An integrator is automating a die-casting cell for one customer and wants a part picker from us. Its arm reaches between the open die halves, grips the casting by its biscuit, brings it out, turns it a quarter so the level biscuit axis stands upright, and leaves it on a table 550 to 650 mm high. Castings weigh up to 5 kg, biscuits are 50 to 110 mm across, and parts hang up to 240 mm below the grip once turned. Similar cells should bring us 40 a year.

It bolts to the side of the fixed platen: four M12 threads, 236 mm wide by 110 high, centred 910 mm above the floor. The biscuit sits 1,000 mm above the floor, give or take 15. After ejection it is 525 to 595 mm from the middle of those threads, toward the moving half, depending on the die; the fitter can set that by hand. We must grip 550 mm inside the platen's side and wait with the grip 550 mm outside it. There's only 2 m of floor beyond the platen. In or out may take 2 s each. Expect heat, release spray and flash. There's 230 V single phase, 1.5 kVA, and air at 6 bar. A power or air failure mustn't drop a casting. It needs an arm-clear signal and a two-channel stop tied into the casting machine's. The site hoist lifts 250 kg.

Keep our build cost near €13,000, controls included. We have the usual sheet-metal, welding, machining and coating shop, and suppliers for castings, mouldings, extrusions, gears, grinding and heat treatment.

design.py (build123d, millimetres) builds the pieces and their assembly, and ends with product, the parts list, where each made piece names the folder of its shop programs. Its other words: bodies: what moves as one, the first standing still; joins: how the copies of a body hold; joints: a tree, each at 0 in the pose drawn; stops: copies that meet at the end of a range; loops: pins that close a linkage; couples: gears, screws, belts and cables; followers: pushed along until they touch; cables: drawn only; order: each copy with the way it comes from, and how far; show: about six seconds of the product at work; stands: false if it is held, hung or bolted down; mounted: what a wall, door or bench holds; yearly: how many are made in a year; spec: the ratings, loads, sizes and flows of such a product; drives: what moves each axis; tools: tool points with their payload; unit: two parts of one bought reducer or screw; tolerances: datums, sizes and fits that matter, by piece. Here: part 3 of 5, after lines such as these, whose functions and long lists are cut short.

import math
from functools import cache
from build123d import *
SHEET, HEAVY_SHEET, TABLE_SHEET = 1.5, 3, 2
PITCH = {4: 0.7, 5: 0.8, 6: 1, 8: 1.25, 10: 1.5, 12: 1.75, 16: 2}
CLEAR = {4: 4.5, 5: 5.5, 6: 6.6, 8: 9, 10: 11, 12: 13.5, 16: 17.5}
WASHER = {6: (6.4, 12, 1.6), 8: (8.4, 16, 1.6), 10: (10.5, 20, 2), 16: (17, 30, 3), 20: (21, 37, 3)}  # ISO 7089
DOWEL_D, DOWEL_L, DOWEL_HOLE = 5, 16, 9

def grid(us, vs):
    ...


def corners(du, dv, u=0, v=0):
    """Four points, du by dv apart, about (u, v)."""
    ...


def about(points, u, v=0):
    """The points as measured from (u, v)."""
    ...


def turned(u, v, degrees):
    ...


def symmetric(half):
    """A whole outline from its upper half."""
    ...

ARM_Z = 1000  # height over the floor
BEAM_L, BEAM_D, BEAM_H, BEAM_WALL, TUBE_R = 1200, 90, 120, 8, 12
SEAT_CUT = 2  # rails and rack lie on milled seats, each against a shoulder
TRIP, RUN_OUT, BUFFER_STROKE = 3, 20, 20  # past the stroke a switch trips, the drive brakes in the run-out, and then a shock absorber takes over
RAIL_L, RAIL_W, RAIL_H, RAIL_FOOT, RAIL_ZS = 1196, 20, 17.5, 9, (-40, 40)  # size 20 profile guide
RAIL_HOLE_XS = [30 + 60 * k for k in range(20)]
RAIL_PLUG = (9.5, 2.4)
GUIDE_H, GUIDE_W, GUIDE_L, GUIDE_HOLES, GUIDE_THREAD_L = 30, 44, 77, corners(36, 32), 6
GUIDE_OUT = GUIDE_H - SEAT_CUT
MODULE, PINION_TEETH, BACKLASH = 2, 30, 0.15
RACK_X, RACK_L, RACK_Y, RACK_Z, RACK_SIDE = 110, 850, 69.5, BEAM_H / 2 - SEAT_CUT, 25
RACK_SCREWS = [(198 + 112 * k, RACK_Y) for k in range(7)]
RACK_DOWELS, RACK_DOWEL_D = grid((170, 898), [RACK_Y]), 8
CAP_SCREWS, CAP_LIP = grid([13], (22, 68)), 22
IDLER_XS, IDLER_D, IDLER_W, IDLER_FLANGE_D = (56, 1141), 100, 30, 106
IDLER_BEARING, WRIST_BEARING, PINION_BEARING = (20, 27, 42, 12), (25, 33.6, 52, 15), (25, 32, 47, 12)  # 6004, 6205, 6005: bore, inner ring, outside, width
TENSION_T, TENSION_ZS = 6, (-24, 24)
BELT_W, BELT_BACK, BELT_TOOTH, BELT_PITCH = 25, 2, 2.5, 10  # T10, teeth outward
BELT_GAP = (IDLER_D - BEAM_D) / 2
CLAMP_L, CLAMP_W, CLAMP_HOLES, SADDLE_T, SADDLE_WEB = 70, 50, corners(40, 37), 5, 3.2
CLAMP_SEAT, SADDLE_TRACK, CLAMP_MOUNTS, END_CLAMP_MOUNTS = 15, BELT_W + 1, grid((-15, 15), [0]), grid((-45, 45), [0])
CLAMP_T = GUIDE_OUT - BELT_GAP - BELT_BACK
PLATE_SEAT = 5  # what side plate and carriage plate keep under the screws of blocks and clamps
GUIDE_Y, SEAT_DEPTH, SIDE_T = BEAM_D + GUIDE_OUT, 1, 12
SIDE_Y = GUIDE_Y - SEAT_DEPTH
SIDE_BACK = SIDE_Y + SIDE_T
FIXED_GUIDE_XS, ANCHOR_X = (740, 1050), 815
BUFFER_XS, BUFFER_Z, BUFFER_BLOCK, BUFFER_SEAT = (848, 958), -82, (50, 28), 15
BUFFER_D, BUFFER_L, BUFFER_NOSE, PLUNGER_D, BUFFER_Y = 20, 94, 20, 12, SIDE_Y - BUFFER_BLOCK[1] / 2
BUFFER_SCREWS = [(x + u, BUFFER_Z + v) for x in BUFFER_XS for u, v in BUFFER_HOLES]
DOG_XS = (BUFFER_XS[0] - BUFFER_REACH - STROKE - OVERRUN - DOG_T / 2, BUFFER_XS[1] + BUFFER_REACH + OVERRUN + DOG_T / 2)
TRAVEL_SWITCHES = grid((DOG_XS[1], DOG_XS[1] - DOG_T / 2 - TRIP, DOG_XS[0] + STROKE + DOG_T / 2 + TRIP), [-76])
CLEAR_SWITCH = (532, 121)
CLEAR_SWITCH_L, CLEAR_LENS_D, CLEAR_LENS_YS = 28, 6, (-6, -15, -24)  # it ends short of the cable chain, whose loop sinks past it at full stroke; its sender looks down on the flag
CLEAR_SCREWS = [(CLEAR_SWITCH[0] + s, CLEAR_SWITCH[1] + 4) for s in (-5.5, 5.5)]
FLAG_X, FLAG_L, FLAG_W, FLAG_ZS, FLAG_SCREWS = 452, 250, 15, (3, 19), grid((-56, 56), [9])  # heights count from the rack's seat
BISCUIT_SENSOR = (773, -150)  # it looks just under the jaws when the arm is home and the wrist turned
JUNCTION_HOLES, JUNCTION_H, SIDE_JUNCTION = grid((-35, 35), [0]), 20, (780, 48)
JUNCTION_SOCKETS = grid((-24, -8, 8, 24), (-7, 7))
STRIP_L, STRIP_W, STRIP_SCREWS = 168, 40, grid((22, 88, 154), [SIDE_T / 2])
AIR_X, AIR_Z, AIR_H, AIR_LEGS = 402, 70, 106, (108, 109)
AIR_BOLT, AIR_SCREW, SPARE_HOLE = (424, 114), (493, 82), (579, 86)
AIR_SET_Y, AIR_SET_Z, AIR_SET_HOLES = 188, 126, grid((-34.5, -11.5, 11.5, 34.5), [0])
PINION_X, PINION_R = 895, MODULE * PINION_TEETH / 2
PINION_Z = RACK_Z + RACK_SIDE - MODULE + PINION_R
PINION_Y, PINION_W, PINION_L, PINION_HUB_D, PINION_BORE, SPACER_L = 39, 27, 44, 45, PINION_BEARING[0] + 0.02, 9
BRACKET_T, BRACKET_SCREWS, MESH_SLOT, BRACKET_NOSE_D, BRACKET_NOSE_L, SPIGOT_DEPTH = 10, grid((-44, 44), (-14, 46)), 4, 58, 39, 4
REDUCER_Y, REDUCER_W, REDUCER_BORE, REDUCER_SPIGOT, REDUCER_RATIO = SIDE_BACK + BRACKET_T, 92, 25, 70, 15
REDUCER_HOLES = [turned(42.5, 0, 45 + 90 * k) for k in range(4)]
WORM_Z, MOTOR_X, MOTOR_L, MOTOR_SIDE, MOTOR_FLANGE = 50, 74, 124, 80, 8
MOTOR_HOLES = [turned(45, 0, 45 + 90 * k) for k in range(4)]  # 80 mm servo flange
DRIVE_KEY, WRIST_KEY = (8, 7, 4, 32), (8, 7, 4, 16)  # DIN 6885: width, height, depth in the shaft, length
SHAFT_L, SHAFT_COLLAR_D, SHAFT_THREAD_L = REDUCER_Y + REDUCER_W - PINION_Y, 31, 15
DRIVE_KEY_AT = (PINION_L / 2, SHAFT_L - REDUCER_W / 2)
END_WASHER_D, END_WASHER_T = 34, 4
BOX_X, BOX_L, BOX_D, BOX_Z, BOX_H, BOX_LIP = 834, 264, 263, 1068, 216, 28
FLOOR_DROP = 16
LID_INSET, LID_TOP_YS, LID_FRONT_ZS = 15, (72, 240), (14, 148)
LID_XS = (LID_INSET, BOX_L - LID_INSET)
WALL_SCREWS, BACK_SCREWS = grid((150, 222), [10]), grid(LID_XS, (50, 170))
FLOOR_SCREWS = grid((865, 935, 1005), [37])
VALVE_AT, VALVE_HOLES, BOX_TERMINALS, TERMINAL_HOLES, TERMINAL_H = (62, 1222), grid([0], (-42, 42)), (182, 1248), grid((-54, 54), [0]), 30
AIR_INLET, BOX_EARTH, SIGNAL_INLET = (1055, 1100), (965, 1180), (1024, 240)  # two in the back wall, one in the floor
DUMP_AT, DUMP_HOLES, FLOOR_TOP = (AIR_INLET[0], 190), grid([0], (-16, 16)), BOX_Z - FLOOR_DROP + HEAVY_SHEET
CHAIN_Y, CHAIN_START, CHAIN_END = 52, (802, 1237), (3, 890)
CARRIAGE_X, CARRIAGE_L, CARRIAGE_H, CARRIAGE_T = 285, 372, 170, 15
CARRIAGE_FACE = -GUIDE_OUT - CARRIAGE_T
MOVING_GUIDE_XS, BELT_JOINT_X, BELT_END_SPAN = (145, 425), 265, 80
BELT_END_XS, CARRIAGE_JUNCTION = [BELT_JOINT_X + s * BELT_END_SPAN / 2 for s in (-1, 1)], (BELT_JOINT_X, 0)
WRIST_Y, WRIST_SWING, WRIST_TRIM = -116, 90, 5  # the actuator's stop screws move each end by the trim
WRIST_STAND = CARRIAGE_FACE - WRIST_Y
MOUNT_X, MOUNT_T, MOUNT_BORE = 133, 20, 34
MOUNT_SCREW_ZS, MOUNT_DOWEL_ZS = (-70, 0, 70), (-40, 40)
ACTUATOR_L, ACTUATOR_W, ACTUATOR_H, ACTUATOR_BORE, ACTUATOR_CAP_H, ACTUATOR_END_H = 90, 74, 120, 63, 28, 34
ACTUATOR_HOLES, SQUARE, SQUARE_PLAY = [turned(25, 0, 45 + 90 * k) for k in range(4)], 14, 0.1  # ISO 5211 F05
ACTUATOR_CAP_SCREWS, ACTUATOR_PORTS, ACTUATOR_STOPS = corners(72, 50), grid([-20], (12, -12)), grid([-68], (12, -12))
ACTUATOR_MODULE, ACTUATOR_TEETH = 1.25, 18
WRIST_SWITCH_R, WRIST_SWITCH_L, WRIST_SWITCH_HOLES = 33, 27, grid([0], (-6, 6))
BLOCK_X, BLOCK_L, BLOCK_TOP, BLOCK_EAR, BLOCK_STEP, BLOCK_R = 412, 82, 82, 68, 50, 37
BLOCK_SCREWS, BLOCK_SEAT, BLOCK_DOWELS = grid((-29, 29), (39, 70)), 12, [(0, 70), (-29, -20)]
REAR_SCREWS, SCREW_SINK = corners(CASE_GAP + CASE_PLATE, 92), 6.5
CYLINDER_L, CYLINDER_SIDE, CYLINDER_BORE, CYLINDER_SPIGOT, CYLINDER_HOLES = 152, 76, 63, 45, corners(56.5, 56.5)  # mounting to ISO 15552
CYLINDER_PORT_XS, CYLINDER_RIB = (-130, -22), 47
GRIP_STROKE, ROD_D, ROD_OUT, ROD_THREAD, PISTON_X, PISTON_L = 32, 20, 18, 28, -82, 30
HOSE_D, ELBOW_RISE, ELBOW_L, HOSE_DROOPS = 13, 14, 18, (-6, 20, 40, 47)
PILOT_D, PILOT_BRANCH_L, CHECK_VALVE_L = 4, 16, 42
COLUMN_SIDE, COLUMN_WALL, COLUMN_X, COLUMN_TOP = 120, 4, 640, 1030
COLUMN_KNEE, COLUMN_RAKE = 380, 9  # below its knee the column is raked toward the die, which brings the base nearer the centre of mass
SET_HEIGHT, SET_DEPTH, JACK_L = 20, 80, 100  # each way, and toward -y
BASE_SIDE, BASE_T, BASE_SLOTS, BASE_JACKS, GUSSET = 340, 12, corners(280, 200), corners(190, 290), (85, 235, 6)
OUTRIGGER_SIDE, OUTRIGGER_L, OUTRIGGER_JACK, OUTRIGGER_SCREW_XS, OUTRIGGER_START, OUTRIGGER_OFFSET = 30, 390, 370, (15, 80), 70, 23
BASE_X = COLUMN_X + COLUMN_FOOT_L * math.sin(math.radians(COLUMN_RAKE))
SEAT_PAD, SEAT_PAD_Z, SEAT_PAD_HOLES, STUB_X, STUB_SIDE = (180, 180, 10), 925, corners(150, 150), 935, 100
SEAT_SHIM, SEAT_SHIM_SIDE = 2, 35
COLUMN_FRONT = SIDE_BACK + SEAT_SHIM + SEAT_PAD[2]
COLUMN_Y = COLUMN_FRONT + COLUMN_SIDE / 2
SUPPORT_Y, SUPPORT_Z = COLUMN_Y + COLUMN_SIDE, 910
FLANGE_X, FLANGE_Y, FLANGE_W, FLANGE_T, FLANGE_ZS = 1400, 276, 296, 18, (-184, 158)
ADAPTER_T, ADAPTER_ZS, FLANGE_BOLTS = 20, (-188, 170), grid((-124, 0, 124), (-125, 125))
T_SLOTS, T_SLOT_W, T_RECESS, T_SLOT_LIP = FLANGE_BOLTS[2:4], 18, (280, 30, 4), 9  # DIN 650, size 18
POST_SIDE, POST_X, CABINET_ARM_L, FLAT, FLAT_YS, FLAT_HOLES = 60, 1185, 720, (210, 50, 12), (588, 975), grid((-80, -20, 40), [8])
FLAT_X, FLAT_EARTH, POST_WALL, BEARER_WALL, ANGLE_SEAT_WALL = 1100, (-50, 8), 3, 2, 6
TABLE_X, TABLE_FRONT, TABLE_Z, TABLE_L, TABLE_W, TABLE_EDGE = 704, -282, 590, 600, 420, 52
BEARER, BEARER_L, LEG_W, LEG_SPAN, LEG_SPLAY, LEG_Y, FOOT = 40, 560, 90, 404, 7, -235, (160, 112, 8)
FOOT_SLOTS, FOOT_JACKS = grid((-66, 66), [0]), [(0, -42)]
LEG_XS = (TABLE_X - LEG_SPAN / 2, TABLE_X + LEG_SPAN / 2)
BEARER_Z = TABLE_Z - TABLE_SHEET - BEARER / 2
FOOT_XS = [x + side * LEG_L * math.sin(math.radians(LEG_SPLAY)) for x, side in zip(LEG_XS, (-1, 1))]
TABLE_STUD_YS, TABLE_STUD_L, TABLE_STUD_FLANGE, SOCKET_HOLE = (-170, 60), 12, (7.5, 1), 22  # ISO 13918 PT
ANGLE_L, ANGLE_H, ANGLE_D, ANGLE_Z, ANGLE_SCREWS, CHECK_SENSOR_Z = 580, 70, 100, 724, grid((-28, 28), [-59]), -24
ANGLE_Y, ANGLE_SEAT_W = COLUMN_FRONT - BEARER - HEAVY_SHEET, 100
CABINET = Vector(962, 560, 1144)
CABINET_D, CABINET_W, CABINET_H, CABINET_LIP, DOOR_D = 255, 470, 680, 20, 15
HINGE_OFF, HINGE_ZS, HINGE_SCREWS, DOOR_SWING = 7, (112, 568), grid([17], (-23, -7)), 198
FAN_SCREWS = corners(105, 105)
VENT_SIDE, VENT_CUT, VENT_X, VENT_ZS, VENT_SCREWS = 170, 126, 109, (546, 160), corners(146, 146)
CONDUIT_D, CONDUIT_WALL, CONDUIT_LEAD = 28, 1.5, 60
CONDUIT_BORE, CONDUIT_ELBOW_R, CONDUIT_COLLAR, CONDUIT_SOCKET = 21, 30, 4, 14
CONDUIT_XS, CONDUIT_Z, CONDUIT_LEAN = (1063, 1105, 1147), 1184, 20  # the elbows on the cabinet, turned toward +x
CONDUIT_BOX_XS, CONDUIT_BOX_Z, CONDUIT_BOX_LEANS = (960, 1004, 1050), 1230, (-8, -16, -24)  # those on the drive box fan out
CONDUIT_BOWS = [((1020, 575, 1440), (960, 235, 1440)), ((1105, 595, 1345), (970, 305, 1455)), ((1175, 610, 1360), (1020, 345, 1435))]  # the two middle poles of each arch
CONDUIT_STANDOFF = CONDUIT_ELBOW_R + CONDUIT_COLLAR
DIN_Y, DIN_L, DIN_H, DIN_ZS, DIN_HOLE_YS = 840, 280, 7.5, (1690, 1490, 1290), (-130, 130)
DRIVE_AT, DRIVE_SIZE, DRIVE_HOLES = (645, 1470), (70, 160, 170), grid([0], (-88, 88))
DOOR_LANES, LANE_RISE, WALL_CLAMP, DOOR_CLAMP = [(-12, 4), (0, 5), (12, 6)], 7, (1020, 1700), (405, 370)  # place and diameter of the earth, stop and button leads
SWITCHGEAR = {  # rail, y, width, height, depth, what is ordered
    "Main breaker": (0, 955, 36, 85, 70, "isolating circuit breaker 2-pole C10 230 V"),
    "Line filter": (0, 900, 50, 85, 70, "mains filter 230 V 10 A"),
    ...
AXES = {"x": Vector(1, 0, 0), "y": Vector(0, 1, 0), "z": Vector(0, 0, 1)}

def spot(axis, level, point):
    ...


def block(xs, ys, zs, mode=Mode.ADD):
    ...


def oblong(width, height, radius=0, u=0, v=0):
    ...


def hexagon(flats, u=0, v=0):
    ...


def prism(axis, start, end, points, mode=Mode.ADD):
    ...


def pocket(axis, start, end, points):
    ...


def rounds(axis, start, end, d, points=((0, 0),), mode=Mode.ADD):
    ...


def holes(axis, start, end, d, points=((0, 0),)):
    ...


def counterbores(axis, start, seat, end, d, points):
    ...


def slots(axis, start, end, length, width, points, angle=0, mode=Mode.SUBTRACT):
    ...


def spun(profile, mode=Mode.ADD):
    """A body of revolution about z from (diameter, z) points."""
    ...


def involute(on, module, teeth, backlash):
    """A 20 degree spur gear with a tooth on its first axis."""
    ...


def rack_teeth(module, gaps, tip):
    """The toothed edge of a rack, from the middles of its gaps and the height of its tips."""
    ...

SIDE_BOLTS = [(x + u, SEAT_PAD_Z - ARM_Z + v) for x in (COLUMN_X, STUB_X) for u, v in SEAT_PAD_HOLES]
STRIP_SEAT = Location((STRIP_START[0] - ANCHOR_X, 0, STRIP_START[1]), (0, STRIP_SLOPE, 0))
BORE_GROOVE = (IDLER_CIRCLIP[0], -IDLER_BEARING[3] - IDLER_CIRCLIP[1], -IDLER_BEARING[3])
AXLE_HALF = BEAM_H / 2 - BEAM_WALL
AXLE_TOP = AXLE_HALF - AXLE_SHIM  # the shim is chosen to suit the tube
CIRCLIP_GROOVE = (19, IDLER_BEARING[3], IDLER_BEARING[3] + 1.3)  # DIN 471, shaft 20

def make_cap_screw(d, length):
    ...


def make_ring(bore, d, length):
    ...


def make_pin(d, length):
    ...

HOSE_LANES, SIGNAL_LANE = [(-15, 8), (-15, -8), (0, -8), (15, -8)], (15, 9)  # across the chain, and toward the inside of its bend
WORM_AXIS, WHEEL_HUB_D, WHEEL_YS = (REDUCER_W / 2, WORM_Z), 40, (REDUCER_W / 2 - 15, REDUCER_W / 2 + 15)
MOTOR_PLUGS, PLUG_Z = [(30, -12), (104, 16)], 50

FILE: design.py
def make_servo_stator():
    with BuildPart() as part:
        prism("x", 0, MOTOR_L, oblong(MOTOR_SIDE, MOTOR_SIDE, 5))
        for y, z in corners(72, 72):
            pocket("x", MOTOR_FLANGE, MOTOR_L, oblong(21, 21, 6, y, z))
        rounds("x", -3, 0, 69.96)
        for x, y in MOTOR_PLUGS:  # keyed plugs for power with brake, and for the encoder
            block((x - 12, x + 12), (y - 9, y + 9), (MOTOR_SIDE / 2, PLUG_Z + 7))
        holes("x", 0, MOTOR_FLANGE, CLEAR[6], MOTOR_HOLES)
        holes("x", -3, 110, 19.1)
        holes("x", 16, 72, 45)
    return part.part


def make_servo_rotor():
    with BuildPart() as part:
        rounds("x", -32, 109.9, 19)
        rounds("x", 16.1, 71.9, 44)
        block((-30, -8), (-3, 3), (0, 12))
    return part.part


# Bought units: air
ACTUATOR_SECTION = symmetric([(-45, 28, 3), (-37, 33), (-22, 33), (-18, ACTUATOR_W / 2), (45, ACTUATOR_W / 2, 3)])
ACTUATOR_MIDDLE = [(-ACTUATOR_L / 2, 0)]


def make_actuator_body():
    half, front = ACTUATOR_H / 2, -ACTUATOR_W / 2
    with BuildPart() as part:
        prism("z", -half, half, about(ACTUATOR_SECTION, ACTUATOR_L / 2))
        holes("z", -half, half, 3, grid((-56, -50), (front, -front)))
        for x, z in ACTUATOR_STOPS:  # stop screws with their lock nuts
            prism("y", front - 3, -32, hexagon(13, x, z))
            rounds("y", front - 10, front, 8, [(x, z)])
        holes("z", -half, half, ACTUATOR_BORE, ACTUATOR_MIDDLE)
        holes("x", -ACTUATOR_L, 0, 26.1)
        holes("x", -12, 0, 6, ACTUATOR_HOLES)
        holes("y", front, front + 9, 13, ACTUATOR_PORTS)  # G1/4, NAMUR
        holes("y", front, -18, 4, about(ACTUATOR_PORTS[:1], 4))  # to the room between the pistons
        holes("y", front, -25, 3, about(ACTUATOR_PORTS[1:], -3))  # to the gallery that feeds both ends
        holes("z", 1 - half, half - 1, 4, [(-17, -25)])
        holes("x", -30, -17, 2.5, grid([-25], (2.5 - half, half - 2.5)))
        for side in (-1, 1):
            holes("z", side * half, side * (half - 14), 6, about(ACTUATOR_CAP_SCREWS, ACTUATOR_L / 2))
    return part.part


def make_actuator_cap():
    with BuildPart() as part:
        prism("z", 0, 6, ACTUATOR_SECTION)
        spun([(0, 6), (69, 6), (59, ACTUATOR_CAP_H, 5), (0, ACTUATOR_CAP_H)])
        spun([(0, 0), (60, 0), (50, ACTUATOR_CAP_H - 5), (0, ACTUATOR_CAP_H - 5)], Mode.SUBTRACT)
        with PolarLocations(30.5, 8, 22.5), Locations((0, 0, 14.5)):
            Box(7, 2.5, 19, rotation=(0, -13, 0))  # ribs
        prism("z", ACTUATOR_CAP_H, ACTUATOR_CAP_H + 0.8, oblong(20, 30, 3))  # pad for the label
        holes("z", 0, 6, CLEAR[6], ACTUATOR_CAP_SCREWS)
    return part.part


def make_actuator_end_cover():
    """The lower end keeps the body's full section; its screws lie sunk."""
    with BuildPart() as part:
        prism("z", 0, ACTUATOR_END_H, oblong(ACTUATOR_L, ACTUATOR_W, 6))
        fillet(part.edges().group_by(Axis.Z)[-1], 3)
        spun([(0, 0), (60, 0), (56, ACTUATOR_END_H - 5), (0, ACTUATOR_END_H - 5)], Mode.SUBTRACT)
        counterbores("z", ACTUATOR_END_H, 6, 0, 6, ACTUATOR_CAP_SCREWS)
    return part.part


def make_actuator_pinion():
    with BuildPart() as part:
        extrude(involute(Plane.YZ.offset(-65), ACTUATOR_MODULE, ACTUATOR_TEETH, BACKLASH), amount=40)
        rounds("x", -25, 0, 26)
        rounds("x", -ACTUATOR_L, -65, 26)
        rounds("x", -72, -70, 32)  # thrust collar
        rounds("x", -ACTUATOR_L - 1, -ACTUATOR_L - 0.1, 30)  # retaining ring
        prism("x", -ACTUATOR_L - 16, -ACTUATOR_L, oblong(10, 10))
        holes("x", -ACTUATOR_L - 16, -ACTUATOR_L - 4, 6)
        pocket("x", -18, 0, oblong(SQUARE, SQUARE))
    return part.part


def make_actuator_piston():
    tip = ACTUATOR_MODULE * (ACTUATOR_TEETH / 2 - 1)
    teeth = rack_teeth(ACTUATOR_MODULE, [k * math.pi * ACTUATOR_MODULE for k in range(-5, 3)], -tip)
    with BuildPart() as part:
        prism("x", -18, 18, [(tip, 24), (24, 24), (24, -22), (tip, -22), *[(-v, u) for u, v in teeth]])
        rounds("z", 24, 38, ACTUATOR_BORE - 0.1)
    return part.part


def make_actuator_indicator():
    with BuildPart() as part:
        rounds("x", -22, 0, 42)
        fillet(part.edges().sort_by(Axis.X)[0], 3)
        pocket("x", -15, 0, oblong(10, 10))
        counterbores("x", -22, -17, -15, 6, [(0, 0)])
    return part.part


def make_cylinder_barrel():
    half = CYLINDER_SIDE / 2
    with BuildPart() as part:
        prism("x", -CYLINDER_L, 0, symmetric([(half, half, 4), (18, half), (16, half - 3), (4, half - 3), (2, half), (-4, half), (-4, half - 3), (-8, half - 3), (-8, half),
                                              (-half, half, 3), (-half, 23), (5 - half, 23), (5 - half, 17), (-half - 2, 17), (-CYLINDER_RIB, 10)]))
        rounds("x", 0, 10, CYLINDER_SPIGOT - 0.1)
        holes("x", -CYLINDER_L, 3 - CYLINDER_L, 66)
        holes("x", -CYLINDER_L, 16 - CYLINDER_L, 8, CYLINDER_HOLES)
        holes("x", -17, 0, 8, CYLINDER_HOLES)
        holes("x", PISTON_X - PISTON_L / 2, PISTON_X + PISTON_L / 2 + GRIP_STROKE, CYLINDER_BORE)
        holes("x", PISTON_X, 10, ROD_D + 0.1)
        holes("y", -CYLINDER_RIB, 9 - CYLINDER_RIB, 13, grid(CYLINDER_PORT_XS, [0]))  # G1/4
        holes("y", -CYLINDER_RIB, -17, 7, grid(CYLINDER_PORT_XS, [0]))
        holes("x", *CYLINDER_PORT_XS, 6, [(-22, 0)])  # from each port to its side of the piston
    return part.part


def make_cylinder_rod():
    with BuildPart() as part:
        rounds("x", PISTON_X - PISTON_L / 2, PISTON_X + PISTON_L / 2, CYLINDER_BORE - 0.1)
        rounds("x", PISTON_X, ROD_OUT, ROD_D)
        rounds("x", ROD_OUT, ROD_OUT + ROD_THREAD, 16)
    return part.part


def throttle_body():
    """Its thread points to -z, its hose end to +x."""
    rounds("z", -8, 0, 13)
    prism("z", 0, 5, hexagon(17))
    rounds("z", 5, ELBOW_RISE + 8, 14)
    rounds("x", 0, ELBOW_L - 4, 12, [(0, ELBOW_RISE)])
    rounds("x", ELBOW_L - 4, ELBOW_L, 15, [(0, ELBOW_RISE)])
    holes("z", -8, ELBOW_RISE + 4, 7)
    holes("x", 0, ELBOW_L, 6, [(0, ELBOW_RISE)])


def make_throttle_elbow():
    with BuildPart() as part:
        throttle_body()
    return part.part


def make_throttle_tee():
    with BuildPart() as part:
        rounds("y", -PILOT_BRANCH_L, 0, 9, [(0, ELBOW_RISE)])
        throttle_body()
    return part.part


def make_check_valve():
    """The pilot tube enters the end that lies opposite the hose."""
    with BuildPart() as part:
        rounds("x", 8 - CHECK_VALVE_L, 0, 15, [(0, ELBOW_RISE)])
        rounds("x", -CHECK_VALVE_L, 8 - CHECK_VALVE_L, 9, [(0, ELBOW_RISE)])
        rounds("y", 0, 14, 8, [(-22, ELBOW_RISE)])  # hand release
        throttle_body()
    return part.part


VALVE_L, VALVE_INLET = 60, (-19, 20, -47)
VALVE_PORTS = [(CHAIN_Y + y - VALVE_AT[0], CHAIN_START[1] - z - VALVE_AT[1]) for y, z in HOSE_LANES]


def make_valve_island():
    with BuildPart() as part:
        block((-10, 0), (-32, 32), (-48, 48))
        block((-28, 0), (-32, 32), (-35, 35))
        for z in (7, 23):
            block((-52, -28), (-56, 60), (z - 7.5, z + 7.5))  # a coil at each end
        rounds("x", -VALVE_L, -52, 14, VALVE_PORTS)
        rounds("z", VALVE_INLET[2], -35, 16, [VALVE_INLET])
        rounds("z", -60, -35, 14, grid([-19], (-22, -5)))  # silencers
        holes("x", -10, 0, 5, VALVE_HOLES)
    return part.part


DUMP_PORT_Z, DUMP_HALF, DUMP_COIL = AIR_INLET[1] - FLOOR_TOP, 40, (-37, -15, 40)


def make_dump_valve():
    with BuildPart() as part:
        prism("z", 0, DUMP_PORT_Z + 13, oblong(40, 50, 3))
        rounds("y", -DUMP_HALF, DUMP_HALF, 20, [(0, DUMP_PORT_Z)])
        block((-54, -20), (DUMP_COIL[1], -DUMP_COIL[1]), (28, 52))  # coil and plug
        rounds("x", -50, -20, 18, [(0, 14)])  # silencer
        holes("z", 0, 10, 5, DUMP_HOLES)
    return part.part


def make_air_set():
    with BuildPart() as part:
        block((0, 40), (-41, 44), (-18, 18))
        rounds("z", -80, -18, 36, [(20, -14)])
        fillet(part.edges().sort_by(Axis.Z)[0], 10)
        rounds("z", 18, 40, 28, [(20, -18), (20, 24)])
        rounds("y", 44, 52, 18, [(20, -8)])
        rounds("x", 40, 62, 17, [(-18, 0)])  # 3/8 inch inlet
        holes("x", 0, 9, 4, AIR_SET_HOLES)
    return part.part


# Bought units: sensors
def make_travel_switch():
    with BuildPart() as part:
        rounds("z", -SIDE_T - 1, 22, 8)
        prism("z", 0, 4, hexagon(13))
    return part.part


def make_clear_switch():
    with BuildPart() as part:
        prism("y", -CLEAR_SWITCH_L, 0, oblong(20, 20, 2))
        rounds("z", -16, -10, CLEAR_LENS_D, grid([0], CLEAR_LENS_YS))
        holes("y", -10, 0, 4, about(CLEAR_SCREWS, *CLEAR_SWITCH))
    return part.part


def make_casting_sensor():
    with BuildPart() as part:
        rounds("z", -18, 22, 18)
        prism("z", 0, 5, hexagon(24))
        holes("z", 19, 22, 13)
    return part.part


def make_wrist_switch():
    with BuildPart() as part:
        prism("x", 0, WRIST_SWITCH_L, oblong(14, 22, 2))
        holes("x", 0, WRIST_SWITCH_L, CLEAR[4], WRIST_SWITCH_HOLES)
    return part.part


def make_reed_switch():
    with BuildPart() as part:
        block((-12, 12), (0, 5), (-3, 3))
    return part.part


def make_sensor_junction():
    with BuildPart() as part:
        prism("z", 0, 9, oblong(80, 30, 4))
        prism("z", 9, JUNCTION_H - 4, oblong(60, 30, 2))
        rounds("z", 9, JUNCTION_H, 9, JUNCTION_SOCKETS)  # keyed M8 sockets
        holes("z", 0, 9, CLEAR[4], JUNCTION_HOLES)
    return part.part


def make_box_terminals():
    with BuildPart() as part:
        prism("z", 0, 9, oblong(118, 36, 3))
        prism("z", 9, TERMINAL_H, oblong(98, 36))
        holes("z", TERMINAL_H - 3, TERMINAL_H, 4, grid([7.5 * k for k in range(-6, 7)], (-9, 9)))
        holes("z", 0, 9, CLEAR[4], TERMINAL_HOLES)
    return part.part


# Bought units: cabinet fittings. Those in a panel hole face +z, with the panel's face at z = 0.
CONTACT_L = 44


def bezel(height):
    rounds("z", -CONTACT_L, -14, 20)  # contacts and terminals
    rounds("z", -14, 0, 22)
    spun([(0, 0), (29, 0), (29, height, 1.5), (0, height)])


@cache
def make_push_button():
    with BuildPart() as part:
        bezel(10)
        spun([(0, 10), (23, 10), (23, 13, 1.5), (0, 13)])
    return part.part


def make_selector_switch():
    with BuildPart() as part:
        bezel(10)
        prism("z", 10, 26, oblong(27, 8, 3))
    return part.part


def make_stop_button():
    with BuildPart() as part:
        bezel(12)
        spun([(0, 12), (20, 12), (20, 24), (40, 24), (40, 38, 9), (0, 38)])
    return part.part


def make_latch_housing():
    with BuildPart() as part:
        spun([(10.1, -16), (22, -16), (22, 0), (30, 0), (27, 6), (10.1, 6)])
    return part.part


def make_latch_knob():
    with BuildPart() as part:
        rounds("z", -DOOR_D - SHEET, 6.1, 10)
        rounds("z", 6.1, 13, 20)
        prism("z", 13, 26, oblong(24, 5, 2))
        prism("z", -DOOR_D - SHEET - 3.5, -DOOR_D - SHEET, oblong(7, 7))
        holes("z", -DOOR_D - SHEET - 3.5, -8, 4)
    return part.part


def make_latch_cam():
    with BuildPart() as part:
        slots("z", -4, 0, 56, 18, [(19, 0)], mode=Mode.ADD)
        pocket("x", 20, 48, [(-2, 0), (9, 0), (9, -3)])  # the ramp draws the door on to its seal
        pocket("z", -3.5, 0, oblong(7, 7))
        holes("z", -4, 0, CLEAR[4])
    return part.part


def make_frame_hinge():
    with BuildPart() as part:
        rounds("z", -30, 0, 12)
        block((1, 23), (-HINGE_OFF, -2), (-30, 0))
        rounds("z", 0, 22, 7)
        holes("y", -HINGE_OFF, -2, CLEAR[5], HINGE_SCREWS)
    return part.part


def make_door_hinge():
    with BuildPart() as part:
        rounds("z", 0, 30, 12)
        block((-11, -1), (-HINGE_OFF, -2), (0, 30))
        holes("z", 0, 23, 7.1)
    return part.part


def make_door_seal():
    with BuildPart() as part:
        prism("x", SHEET, DOOR_D, oblong(CABINET_W - 14, CABINET_H - 14, 4, CABINET_W / 2, CABINET_H / 2))
        pocket("x", SHEET, DOOR_D, oblong(CABINET_W - 26, CABINET_H - 26, 0, CABINET_W / 2, CABINET_H / 2))
    return part.part


def make_vent_grille():
    with BuildPart() as part:
        prism("z", 0, 7, oblong(VENT_SIDE, VENT_SIDE, 5))
        chamfer(part.edges().group_by(Axis.Z)[-1], 2.5)
        prism("z", -12, 0, oblong(VENT_CUT - 1, VENT_CUT - 1, 2))
        pocket("z", -12, 1, oblong(VENT_CUT - 7, VENT_CUT - 7))
        pocket("z", 6, 7, oblong(132, 132, 2))
        with GridLocations(10.8, 61, 11, 2):
            Box(7, 56, 14, mode=Mode.SUBTRACT)
        holes("z", 0, 5.5, 4, VENT_SCREWS)
        rounds("z", -12, 0, 16, FAN_SCREWS)
        holes("z", -12, -1, 4, FAN_SCREWS)
    return part.part


def make_fan():
    with BuildPart() as part:
        prism("z", -37, -12, oblong(122, 122, 4))
        holes("z", -37, -12, 114)
        holes("z", -37, -12, CLEAR[4], FAN_SCREWS)
        rounds("z", -37, -14, 44)
        with Locations((0, 0, -35.5)), PolarLocations(0, 2, 45, 180):
            Box(120, 5, 3)
        with Locations((0, 0, -23)), PolarLocations(36, 7):
            Box(36, 22, 1.5, rotation=(35, 0, 0))
    return part.part


def make_conduit_elbow():
    """Its thread points to -z, its mouth to +x."""
    r, collar = CONDUIT_ELBOW_R, CONDUIT_COLLAR
    with BuildPart() as part:
        with BuildSketch(Plane.XY.offset(collar)):
            Circle(17)
            Circle(CONDUIT_BORE / 2, mode=Mode.SUBTRACT)
        revolve(axis=Axis((r, 0, collar), (0, 1, 0)), revolution_arc=90)
        spun([(CONDUIT_BORE, -10), (25, -10), (25, 0), (38, 0), (38, collar), (CONDUIT_BORE, collar)])
        rounds("x", r, r + CONDUIT_SOCKET, 36, [(0, CONDUIT_STANDOFF)])
        holes("x", r, r + CONDUIT_SOCKET, CONDUIT_D, [(0, CONDUIT_STANDOFF)])
    return part.part


def leaning(degrees):
    """The way up, turned toward +x."""
    return spot("y", 0, turned(0, 1, -degrees))


def conduit_arch(k):
    """The centre line from the mouth of the cabinet's elbow to that of the drive box's."""
    elbows = (((CONDUIT_XS[k], CABINET.Y - CONDUIT_STANDOFF, CONDUIT_Z), CONDUIT_LEAN), ((CONDUIT_BOX_XS[k], BOX_D + CONDUIT_STANDOFF, CONDUIT_BOX_Z), CONDUIT_BOX_LEANS[k]))
    rising, falling = [[Vector(corner) + leaning(lean) * (CONDUIT_ELBOW_R + CONDUIT_SOCKET + lead) for lead in (0, CONDUIT_LEAD)] for corner, lean in elbows]
    return Edge.make_bezier(*rising, *CONDUIT_BOWS[k], *falling[::-1])


def make_conduit(k):
    arch = conduit_arch(k)
    with BuildPart() as part:
        with BuildSketch(Plane(arch @ 0, z_dir=arch % 0)):
            Circle(CONDUIT_D / 2)
            Circle(CONDUIT_D / 2 - CONDUIT_WALL, mode=Mode.SUBTRACT)
        sweep(path=arch)
        for end in part.faces().filter_by(GeomType.PLANE):
            extrude(end, amount=CONDUIT_SOCKET)
    return part.part


def make_panel_connector(pins):
    with BuildPart() as part:
        spun([(0, -14), (25, -14), (25, 0), (36, 0), (36, 26), (28, 26), (28, 6), (0, 6)])
        rounds("z", 6, 20, 3 if pins < 6 else 1.5, [turned(8, 0, 360 * k / pins) for k in range(pins)])
    return part.part


def make_cable_clamp():
    with BuildPart() as part:
        prism("z", 0, 2, oblong(44, 30, 3))
        prism("z", 2, 2 * LANE_RISE - 1, oblong(38, 12, 2))
        for u, d in DOOR_LANES:
            holes("y", -6, 6, d, [(u, LANE_RISE)])
    return part.part


def make_din_rail():  # IEC 60715, 35 x 7.5
    with BuildPart() as part:
        prism("y", -DIN_L / 2, DIN_L / 2, symmetric([(0, 13.5), (1 - DIN_H, 13.5), (1 - DIN_H, 17.5), (-DIN_H, 17.5), (-DIN_H, 12.5), (-1, 12.5)]))
        holes("x", -1, 0, CLEAR[4], grid(DIN_HOLE_YS, [0]))
    return part.part

def make_switchgear(name):
    """A device for the rail, with its terminals on the upper and lower shoulders."""
    width, height, depth = SWITCHGEAR[name][2:5]
    with BuildPart() as part:
        prism("y", -width / 2, width / 2, symmetric([(0, 17.5), (1, 17.5), (1, 15), (4, 15), (4, height / 2), (12 - depth, height / 2), (12 - depth, height / 4), (-depth, height / 4)]))
        count = int(width // 10)
        holes("x", 12 - depth, 15 - depth, 5, grid([10 * k - 5 * (count - 1) for k in range(count)], (6 - height / 2, height / 2 - 6)))
    return part.part


def make_servo_drive():
    width, height, depth = DRIVE_SIZE
    with BuildPart() as part:
        prism("x", -depth, 0, oblong(width, height, 3))
        prism("x", -4, 0, oblong(width, height + 30, 3))
        with Locations(*[(-12 - 10 * k, -width / 2, 0) for k in range(8)]):
            Box(6, 24, height, mode=Mode.SUBTRACT)  # heat sink
        holes("x", -4, 0, CLEAR[4], DRIVE_HOLES)
    return part.part


# Where each copy lies, what it is, and the body that it moves with
PIECES, PLACES, BODIES = {}, {}, {"frame": []}
BLUE, BLACK, DARK, ZINC, ALU = "#5283b4 paint", "#1b1c1e paint", "#4a4b49 paint", "zinc steel", "aluminium"
S235, DC01, C45, CRMO, AL6061, AL7075 = "mild steel S235", "steel DC01", "steel C45", "alloy steel 42CrMo4", "aluminium 6061-T6", "aluminium 7075-T6"


def way(name):
    return AXES[name[1]] * (1 if name[0] == "+" else -1) if isinstance(name, str) else Vector(name)


def facing(point, z, x=None):
    return Location(Plane(point, x_dir=way(x) if x else None, z_dir=way(z)))


def seats(side, level, points, on=Location(), x=None):
    """Places on a face that looks toward side."""
    return [on * facing(spot(side[1], level, p), side, x) for p in points]


def lifted(places, height):
    return [place * Pos(0, 0, height) for place in places]


def point_on(place, *point):
    return (place * Pos(*point)).position


def lay(name, body, places, **entry):
    PIECES[name], PLACES[name] = entry, places if isinstance(places, list) else [places]
    bodies = [body] if isinstance(body, str) else body
    for k in range(len(PLACES[name])):
        BODIES.setdefault(bodies[k * len(bodies) // len(PLACES[name])], []).append(f"{name}-{k + 1}")


def made(name, body, places, material=S235, finish=BLUE, **more):
    lay(name, body, places, folder=name.lower().replace(" ", "_"), material=material, finish=finish, **more)


def bought(name, body, places, what, material, finish, **more):
    lay(name, body, places, bought=what, material=material, finish=finish, **more)


FASTENERS = {}


def screws(name, body, d, length, places, finish="blackened steel"):
    lay(name, body, places, bought=f"ISO4762 M{d}x{length}", finish=finish)
    FASTENERS[name] = (make_cap_screw, d, length)


def washers(name, body, d, places):
    lay(name, body, places, bought=f"ISO7089 M{d}")
    FASTENERS[name] = (make_ring, *WASHER[d])
    return lifted(places, WASHER[d][2])


def dowels(name, body, places, d=DOWEL_D, length=DOWEL_L):
    lay(name, body, places, bought=f"ISO2338 {d}x{length}")
    FASTENERS[name] = (make_pin, d, length)


def threads(axis, start, end, d, points=((0, 0),), pitch=None, male=False):
    return [{"male": male, "d": d, "pitch": pitch or PITCH[d], "from": spot(axis, start, p), "to": spot(axis, end, p)} for p in points]


# Stand and table
ARM, FOOTING = Pos(0, 0, ARM_Z), Pos(BASE_X, COLUMN_Y, SET_HEIGHT)
FLANGE, ANGLE = Pos(FLANGE_X, FLANGE_Y, SUPPORT_Z), Pos(COLUMN_X, ANGLE_Y, ANGLE_Z)
SUPPORT_END = (COLUMN_X - COLUMN_SIDE / 2, SUPPORT_Y, SUPPORT_Z)
made("Base plate", "frame", FOOTING)
GUSSET_X, RAKED_HALF = -GUSSET[1] / 2 * math.tan(math.radians(COLUMN_RAKE)), COLUMN_SIDE / 2 / math.cos(math.radians(COLUMN_RAKE))
made("Gusset", "frame", [FOOTING * Pos(GUSSET_X, 0, BASE_T) * Rot(0, 0, a) * Pos(COLUMN_SIDE / 2, 0, 0) for a in (-90, 90)])
made("Rear gusset", "frame", FOOTING * Pos(-RAKED_HALF, 0, BASE_T) * Rot(0, 0, 180))
made("Front gusset", "frame", FOOTING * Pos(RAKED_HALF, 0, BASE_T))
made("Column foot", "frame", FOOTING * Pos(0, 0, BASE_T) * Rot(0, -COLUMN_RAKE, 0))
made("Column", "frame", Pos(COLUMN_X, COLUMN_Y, COLUMN_KNEE))
made("Tube cap", "frame", [Pos(COLUMN_X, COLUMN_Y, COLUMN_TOP), facing(SUPPORT_END, "-x")])
made("Support tube", "frame", Pos(SUPPORT_END))
made("Stub", "frame", Pos(STUB_X, COLUMN_FRONT, SUPPORT_Z))
made("Seat plate", "frame", [Pos(x, SIDE_BACK + SEAT_SHIM, SEAT_PAD_Z) for x in (COLUMN_X, STUB_X)])
made("End flange", "frame", FLANGE)
made("Adapter plate", "frame", FLANGE * Pos(FLANGE_T, 0, 0), finish="blackened steel")
bought("Slot nut", "frame", seats("+x", FLANGE_T + T_SLOT_LIP, FLANGE_BOLTS, FLANGE, "+y"), "T-slot nut M16 for slot 18, low form", "steel", "blackened steel", threads=threads("z", -6, 10, 16))
screws("Flange bolt", "frame", 16, 40, washers("Flange washer", "frame", 16, seats("-x", 0, FLANGE_BOLTS, FLANGE)))
made("Cabinet post", "frame", Pos(POST_X, SUPPORT_Y, SUPPORT_Z + COLUMN_SIDE / 2))
made("Cabinet arm", "frame", Pos(POST_X, FLAT_YS[1] + FLAT[1] / 2 - CABINET_ARM_L, CABINET.Z - FLAT[2] - POST_SIDE / 2))
made("Cabinet flat", "frame", [Pos(FLAT_X, y, CABINET.Z) for y in FLAT_YS])
made("Long bearer", "frame", [Pos(TABLE_X, y, BEARER_Z) for y in (COLUMN_FRONT - BEARER / 2, LEG_Y)])
made("Cross bearer", "frame", [Pos(x, LEG_Y + BEARER / 2, BEARER_Z) for x in LEG_XS])
made("Table leg", "frame", [Pos(x, LEG_Y, SET_HEIGHT + FOOT[2]) * Rot(0, 0, a) * Rot(0, LEG_SPLAY, 0) for x, a in zip(FOOT_XS, (0, 180))], finish=DARK)
made("Foot plate", "frame", [Pos(x, LEG_Y, SET_HEIGHT) for x in FOOT_XS], finish=DARK)
made("Outrigger", "frame", [FOOTING * Pos(OUTRIGGER_START, OUTRIGGER_OFFSET, BASE_T), FOOTING * Pos(OUTRIGGER_OFFSET, OUTRIGGER_START, BASE_T) * Rot(0, 0, 90)], finish=ZINC)
screws("Outrigger screw", "frame", 10, 40, [place for on in PLACES["Outrigger"] for place in seats("+z", OUTRIGGER_SIDE, grid(OUTRIGGER_SCREW_XS, [0]), on)])
lay("Jack nut", "frame", seats("+z", BASE_T, BASE_JACKS, FOOTING) + [place for on in PLACES["Foot plate"] for place in seats("+z", FOOT[2], FOOT_JACKS, on)]
    + [place for on in PLACES["Outrigger"] for place in seats("+z", OUTRIGGER_SIDE, [(OUTRIGGER_JACK, 0)], on)], bought="ISO4032 M12")
lay("Jack screw", "frame", [Pos(nut.position.X, nut.position.Y, JACK_L) for nut in PLACES["Jack nut"]], bought=f"ISO4017 M12x{JACK_L}")
made("Table top", "frame", Pos(TABLE_X, TABLE_FRONT, TABLE_Z), DC01, BLACK)
bought("Table stud", "frame", seats("-z", TABLE_Z - TABLE_SHEET, grid(LEG_XS, TABLE_STUD_YS)), f"weld stud ISO 13918 PT M6 x {TABLE_STUD_L}, unplated", S235, "steel",
       threads=threads("z", TABLE_STUD_FLANGE[1], TABLE_STUD_L, 6, male=True))
lay("Table nut", "frame", washers("Table washer", "frame", 6, lifted(PLACES["Table stud"], BEARER_WALL)), bought="ISO4032 M6")
made("Angle seat", "frame", ANGLE * Pos(0, HEAVY_SHEET + BEARER / 2, 0))
made("Angle plate", "frame", ANGLE, DC01, BLACK)
screws("Angle screw", "frame", 6, 12, seats("-y", 0, ANGLE_SCREWS, ANGLE))
bought("Casting sensor", "frame", seats("-y", 0, [(0, CHECK_SENSOR_Z)], ANGLE) + seats("-y", SIDE_Y, [BISCUIT_SENSOR], ARM),
       "diffuse photoelectric sensor M18, 24 V", "brass", "chrome", grams=50, threads=threads("z", 0, -18, 18, pitch=1, male=True))

# Side plate
STRIP = Pos(ANCHOR_X, SIDE_Y, ARM_Z) * STRIP_SEAT
AIR_SET = Pos(AIR_X + HEAVY_SHEET, AIR_SET_Y, ARM_Z + AIR_SET_Z)
made("Side plate", "frame", Pos(ANCHOR_X, SIDE_Y, ARM_Z), finish=DARK)
screws("Side plate bolt", "frame", 10, 25, washers("Side plate washer", "frame", 10, seats("+y", COLUMN_FRONT, SIDE_BOLTS, ARM)))
bought("Seat shim", "frame", [ARM * facing((x, SIDE_BACK, z), "+y", (0, 0, SEAT_PAD_Z - ARM_Z - z)) for x, z in SIDE_BOLTS],
       f"pack of slotted alignment shims {SEAT_SHIM_SIDE} x {SEAT_SHIM_SIDE} for M10, leaves of 0.05 to 1", "stainless steel 304", "steel")
made("Top strip", "frame", STRIP, DC01)
screws("Strip screw", "frame", 6, 12, seats("+z", HEAVY_SHEET, STRIP_SCREWS, STRIP))
made("Air bracket", "frame", Pos(AIR_X, SIDE_BACK, ARM_Z + AIR_Z), DC01)
screws("Air bracket bolt", "frame", 12, 25, seats("+y", SIDE_BACK + HEAVY_SHEET, [AIR_BOLT], ARM))
lay("Dome nut", "frame", seats("-y", SIDE_Y, [AIR_BOLT], ARM), bought="DIN1587 M12", finish="chrome")
screws("Air bracket screw", "frame", 8, 25, seats("-y", SIDE_Y, [AIR_SCREW], ARM))
lay("Air bracket nut", "frame", seats("+y", SIDE_BACK + HEAVY_SHEET, [AIR_SCREW], ARM), bought="ISO4032 M8")
bought("Air set", "frame", AIR_SET, "shut-off valve and filter-regulator G3/8, 10 bar, with pressure switch 24 V", "aluminium", "black plastic", grams=450,
       threads=threads("x", 0, 9, 4, AIR_SET_HOLES))
screws("Air set screw", "frame", 4, 10, seats("-x", -HEAVY_SHEET, AIR_SET_HOLES, AIR_SET))
made("Buffer block", "frame", [Pos(x, BUFFER_Y, ARM_Z + BUFFER_Z) for x in BUFFER_XS], finish=ZINC)
screws("Buffer block screw", "frame", 10, 25, seats("-y", SIDE_Y - BUFFER_SEAT, BUFFER_SCREWS, ARM))
# At full speed the arm carries 40 J, and the rated thrust adds 19 J over the absorber's stroke.
ABSORBER, PLUNGERS = f"hydraulic shock absorber M20 x 1.5, stroke {BUFFER_STROKE}, 100 J, with return spring", ["rear plunger", "front plunger"]
bought("Buffer", "frame", [on * facing((s * BUFFER_BLOCK[0] / 2, 0, 0), (s, 0, 0), "+z") for on, s in zip(PLACES["Buffer block"], (-1, 1))],
       ABSORBER, "steel", "blackened steel", grams=130, threads=threads("z", BUFFER_NOSE, BUFFER_NOSE - BUFFER_L, BUFFER_D, pitch=1.5, male=True))
bought("Buffer plunger", PLUNGERS, PLACES["Buffer"], ABSORBER, "steel", "chrome", grams=30)
bought("Buffer nut", "frame", PLACES["Buffer"], "lock nut M20 x 1.5, 24 across flats", "steel", ZINC, threads=threads("z", 0, 6, BUFFER_D, pitch=1.5))
bought("Travel switch", "frame", seats("+y", SIDE_BACK, TRAVEL_SWITCHES, ARM), "inductive home and limit switch M8, 24 V", "stainless steel", "chrome", grams=15,
       threads=threads("z", 0, -SIDE_T, 8, pitch=1, male=True))
bought("Arm-clear switch", "frame", ARM * Pos(spot("y", SIDE_Y, CLEAR_SWITCH)), "photoelectric switch block, sender at the tip and two receivers behind it, range 35 mm, 24 V",
       "zinc", "#6a6c6a paint", grams=80, threads=threads("y", 0, -10, 4, about(CLEAR_SCREWS, *CLEAR_SWITCH)))
screws("Arm-clear screw", "frame", 4, 20, seats("+y", SIDE_BACK, CLEAR_SCREWS, ARM))

# Beam drive
REDUCER = Pos(PINION_X, REDUCER_Y, ARM_Z + PINION_Z)
WORM = REDUCER * Pos(0, *WORM_AXIS)
MOTOR, PINION = WORM * Pos(MOTOR_X, 0, 0), facing((PINION_X, PINION_Y, ARM_Z + PINION_Z), "+y", "-z")
GEARBOX = f"worm reducer size {WORM_Z}, {REDUCER_RATIO}:1, 60 N m, 120 N m peak, with servo adapter"
SERVO = "AC servo motor 230 V 750 W, 2.39 N m, 3000 rpm, absolute encoder, 24 V brake 2.5 N m"
made("Reducer bracket", "frame", REDUCER * Pos(0, -BRACKET_T, 0), finish=ZINC)
screws("Bracket screw", "frame", 8, 22, washers("Bracket washer", "frame", 8, seats("-y", SIDE_Y - REDUCER_Y, BRACKET_SCREWS, REDUCER)))
bought("Reducer housing", "frame", REDUCER, GEARBOX, "aluminium", ALU, grams=1900,
       threads=threads("y", 0, 12, 6, REDUCER_HOLES) + threads("x", MOTOR_X, 58, 6, about(MOTOR_HOLES, -WORM_AXIS[0], -WORM_AXIS[1])))
bought("Reducer wheel", "pinion", REDUCER, GEARBOX, "bronze", "bronze", grams=1300)
bought("Reducer worm", "rotor", WORM, GEARBOX, "steel", "steel", grams=300)
screws("Reducer screw, thread lock", "frame", 6, 12, seats("-y", SCREW_SINK - BRACKET_T, REDUCER_HOLES, REDUCER))
bought("Servo stator", "frame", MOTOR, SERVO, "aluminium", BLACK, grams=2200)
bought("Servo rotor", "rotor", MOTOR, SERVO, "steel", "steel", grams=750)
screws("Motor screw", "frame", 6, 20, seats("+x", MOTOR_FLANGE, MOTOR_HOLES, MOTOR))
made("Pinion", "pinion", PINION * Pos(0, 0, PINION_L) * Rot(180, 0, 0), C45, "steel")
made("Pinion shaft", "pinion", PINION, CRMO, "blackened steel")
lay("Pinion bearing inner ring", "pinion", PINION * Pos(0, 0, PINION_L + SPACER_L), bought="BEARING 6005")
lay("Pinion bearing outer ring", "frame", PLACES["Pinion bearing inner ring"], bought="BEARING 6005")
bought("Drive key", "pinion", [PINION * Pos(REDUCER_BORE / 2 - DRIVE_KEY[2], 0, z) for z in DRIVE_KEY_AT], "parallel key DIN 6885 A 8x7x32", "steel", "steel")
made("End washer", "pinion", [PINION * Rot(180, 0, 0), PINION * Pos(0, 0, SHAFT_L)], DC01, ZINC)
screws("Shaft end screw, thread lock", "pinion", 6, 16, lifted(PLACES["End washer"], END_WASHER_T))

# Drive box
BOX, BOX_END = Pos(BOX_X, 0, BOX_Z), BOX_X + BOX_L - HEAVY_SHEET
VALVES = Pos(BOX_END, *VALVE_AT)
made("Box floor", "frame", BOX, DC01)
screws("Floor screw", "frame", 6, 12, seats("+y", SIDE_BACK + HEAVY_SHEET, FLOOR_SCREWS, ARM))
made("Box rear wall", "frame", BOX, DC01)
made("Box front wall", "frame", BOX * Pos(BOX_L, 0, 0), DC01)
screws("Wall screw", "frame", 5, 10, seats("-x", 0, WALL_SCREWS, BOX) + seats("+x", BOX_L, WALL_SCREWS, BOX) + seats("+y", BOX_D, BACK_SCREWS, BOX))
made("Box lid", "frame", BOX, DC01)
screws("Lid screw", "frame", 5, 8, seats("+z", BOX_H, grid(LID_XS, LID_TOP_YS), BOX) + seats("-y", 0, grid(LID_XS, LID_FRONT_ZS), BOX))
bought("Grommet", "frame", seats("-y", BOX_D, [AIR_INLET]), "grommet 16 x 22 x 3", "rubber", "black rubber", grams=3)
lay("Cable gland", "frame", seats("-z", BOX_Z - FLOOR_DROP, [SIGNAL_INLET]), bought="GLAND M12")
lay("Cable gland nut", "frame", seats("+z", BOX_Z - FLOOR_DROP + HEAVY_SHEET, [SIGNAL_INLET]), bought="ISO4035 M12x1.5")
lay("Floor nut", "frame", seats("+x", 2 * HEAVY_SHEET, WALL_SCREWS, BOX) + seats("-x", BOX_L - 2 * HEAVY_SHEET, WALL_SCREWS, BOX), bought="CLINCH M5")
lay("Wall nut", "frame", [place for x, back in zip(LID_XS, (BACK_SCREWS[:2], BACK_SCREWS[2:])) for place in (
    *seats("-y", BOX_D - 2 * HEAVY_SHEET, back, BOX), *seats("+y", SHEET + HEAVY_SHEET, grid([x], LID_FRONT_ZS), BOX),
    *seats("-z", BOX_H - SHEET - HEAVY_SHEET, grid([x], LID_TOP_YS), BOX))], bought="CLINCH M5")
# Without current both valves centre: the wrist stops where it is, and the check valve on the gripper's cylinder keeps the jaws on the casting until its release button is pressed.
bought("Valve island", "frame", VALVES, "valve island 24 V, four 2 W coils: 5/3 closed-centre valve for the wrist, 5/3 vented-centre valve for the gripper",
       "aluminium", ALU, grams=800, threads=threads("x", 0, -10, 5, VALVE_HOLES))
screws("Valve screw", "frame", 5, 12, seats("+x", HEAVY_SHEET, VALVE_HOLES, VALVES))
DUMP, [TERMINALS] = Pos(*DUMP_AT, FLOOR_TOP), seats("-x", BOX_END, [BOX_TERMINALS], x="+y")
bought("Dump valve", "frame", DUMP, "3/2 solenoid soft-start and dump valve G3/8, 24 V 2 W, vents without current", "aluminium", ALU, grams=350, threads=threads("z", 0, 10, 5, DUMP_HOLES))
screws("Dump valve screw", "frame", 5, 12, seats("-z", -HEAVY_SHEET, DUMP_HOLES, DUMP))
bought("Box terminals", "frame", TERMINALS, "terminal block, 26 poles, 24 V 6 A", "PA6", "#c9cbc8 plastic", grams=110)
JUNCTIONS = [*seats("+y", SIDE_BACK, [SIDE_JUNCTION], ARM, "+x"), *seats("-y", CARRIAGE_FACE, [CARRIAGE_JUNCTION], ARM, "+z")]
bought("Sensor junction", ["frame", "carriage"], JUNCTIONS, "sensor distributor, eight M8 sockets, 24 V 2 A, with a moulded-in 10-core master cable", "PA6", "black plastic", grams=60)
screws("Junction screw", ["frame", "carriage"], 4, 16, [place for on in JUNCTIONS for place in seats("+z", 9, JUNCTION_HOLES, on)])
screws("Box junction screw", "frame", 4, 12, seats("+z", 9, TERMINAL_HOLES, TERMINALS))

# Beam
BEAM, BEAM_TOP = Pos(0, BEAM_D / 2, ARM_Z), BEAM_H / 2
IDLERS, IDLER_BODIES = [BEAM * Pos(x, 0, 0) for x in IDLER_XS], ["rear idler", "front idler"]
GUIDE, CLAMP_BODIES = "profile rail guide size 20 with ball blocks", ["frame", "carriage", "carriage"]


def on_both_faces(rear_xs, front_xs, zs, height=0):
    return seats("+y", BEAM_D + height, grid(rear_xs, zs), ARM, "+x") + seats("-y", -height, grid(front_xs, zs), ARM, "+x")


made("Beam", "beam", BEAM)
bought("Guide rail", "beam", on_both_faces([BEAM_L / 2], [BEAM_L / 2], RAIL_ZS, -SEAT_CUT), GUIDE, "steel", "steel", grams=2640)
screws("Rail screw", "beam", 5, 16, on_both_faces(RAIL_HOLE_XS, RAIL_HOLE_XS, RAIL_ZS, RAIL_FOOT - SEAT_CUT))
bought("Rail plug", "beam", lifted(PLACES["Rail screw"], RAIL_H - RAIL_FOOT - RAIL_PLUG[1]), "closing plug for size 20 rail", "acetal", "#9a9da0 plastic")
bought("Guide block", ["frame", "carriage"], on_both_faces(FIXED_GUIDE_XS, MOVING_GUIDE_XS, RAIL_ZS, -SEAT_CUT), GUIDE, "steel", "steel", grams=300,
       threads=threads("z", GUIDE_H, GUIDE_H - GUIDE_THREAD_L, 5, GUIDE_HOLES))
screws("Guide screw", ["frame", "carriage"], 5, 10, [place for on in PLACES["Guide block"] for place in seats("+z", GUIDE_H + PLATE_SEAT, GUIDE_HOLES, on)])
made("Rack", "beam", Pos(RACK_X, RACK_Y, ARM_Z + RACK_Z), C45, "steel")
screws("Rack screw", "beam", 6, 14, seats("-z", AXLE_HALF, RACK_SCREWS, ARM))
dowels("Rack dowel", "beam", seats("+z", AXLE_HALF, RACK_DOWELS, ARM), RACK_DOWEL_D, 14)
made("Clear flag", "beam", Pos(FLAG_X, RACK_Y + RACK_SIDE / 2, ARM_Z + RACK_Z), DC01, ZINC)
screws("Flag screw, thread lock", "beam", 4, 8, seats("+y", SHEET, FLAG_SCREWS, PLACES["Clear flag"][0]))
made("Rear cap", "beam", BEAM, DC01)
screws("Cap screw", "beam", 5, 8, seats("+z", BEAM_TOP + SHEET, CAP_SCREWS, ARM) + seats("-z", -BEAM_TOP - SHEET, CAP_SCREWS, ARM))
made("Idler", IDLER_BODIES, IDLERS, AL6061, ALU)
made("Idler axle", "beam", IDLERS, C45, "blackened steel")
IDLER_RINGS = [on * Pos(0, 0, z) for on in IDLERS for z in (0, -IDLER_BEARING[3])]
lay("Idler bearing inner ring", "beam", IDLER_RINGS, bought="BEARING 6004")
lay("Idler bearing outer ring", IDLER_BODIES, IDLER_RINGS, bought="BEARING 6004")
bought("Circlip", "beam", lifted(IDLERS, CIRCLIP_GROOVE[1]), "circlip DIN 471 20 x 1.2", "spring steel", "blackened steel", flexible=True)
bought("Bore circlip", IDLER_BODIES, lifted(IDLERS, BORE_GROOVE[2]), "circlip DIN 472 42 x 1.75", "spring steel", "blackened steel", flexible=True)
bought("Axle shim", "beam", lifted(IDLERS, AXLE_TOP), "shim washer DIN 988 11 x 17 x 1", "steel", "steel")
screws("Axle bolt, thread lock", "beam", 10, 22, washers("Axle washer", "beam", 10, seats("+z", BEAM_TOP, grid(IDLER_XS, [0]), BEAM) + seats("-z", -BEAM_TOP, grid(IDLER_XS, [0]), BEAM)))
made("Tension plate", "beam", BEAM * Pos(BEAM_L, 0, 0))
screws("Tension screw", "beam", 6, 70, seats("+x", BEAM_L + TENSION_T, grid([0], TENSION_ZS), BEAM))
bought("Belt", "beam", BEAM * Pos(0, 0, -BELT_W / 2), "toothed belt 25 T10, steel cords, open length 2490", "TPU", "black rubber",
       grams=290)  # it runs round the idlers, and is listed with the beam that carries them
made("Belt saddle", CLAMP_BODIES, on_both_faces([ANCHOR_X], BELT_END_XS, [0], BELT_GAP), C45, "blackened steel")
BELT_CLAMPS = on_both_faces([ANCHOR_X], [BELT_JOINT_X], [0], BELT_GAP + BELT_BACK)
made("Belt clamp", "frame", BELT_CLAMPS[0], AL6061, ALU)
made("Belt end clamp", "carriage", BELT_CLAMPS[1], AL6061, ALU)
screws("Clamp screw", CLAMP_BODIES, 5, 20, [place for on in PLACES["Belt saddle"] for place in seats("+z", BELT_BACK + CLAMP_SEAT, CLAMP_HOLES, on)])
screws("Clamp mounting screw", ["frame", "carriage"], 6, 16, [place for on, points in zip(BELT_CLAMPS, (CLAMP_MOUNTS, END_CLAMP_MOUNTS)) for place in seats("+z", CLAMP_T + PLATE_SEAT, points, on)])
made("Stop dog", "beam", [Pos(x, BEAM_D, ARM_Z - BEAM_TOP) for x in DOG_XS])

# Carriage and wrist
WRIST = Pos(0, WRIST_Y, ARM_Z)
MOUNT, BLOCK = WRIST * Pos(MOUNT_X, 0, 0), WRIST * Pos(BLOCK_X, 0, 0)
ACTUATOR = "quarter-turn air actuator, rack and pinion, bore 63, 35 N m at 6 bar, ISO 5211 F05"
ACTUATOR_ENDS = [MOUNT * Pos(-ACTUATOR_L / 2, 0, 0) * Rot(a, 0, 0) for a in (0, 180)]


def along_wrist(*xs):
    return [WRIST * facing((x, 0, 0), "+x", "+y") for x in xs]


made("Carriage plate", "carriage", Pos(CARRIAGE_X, -GUIDE_OUT, ARM_Z), AL6061, ALU)
made("Actuator plate", "carriage", MOUNT, AL6061, ALU)
screws("Actuator plate screw", "carriage", 8, 20, seats("+y", WRIST_STAND + CARRIAGE_T - 8.5, grid([MOUNT_T / 2], MOUNT_SCREW_ZS), MOUNT))
made("Bearing block", "carriage", BLOCK, AL6061, ALU)
screws("Block screw", "carriage", 8, 70, seats("-y", WRIST_STAND - BLOCK_EAR + BLOCK_SEAT, BLOCK_SCREWS, BLOCK))
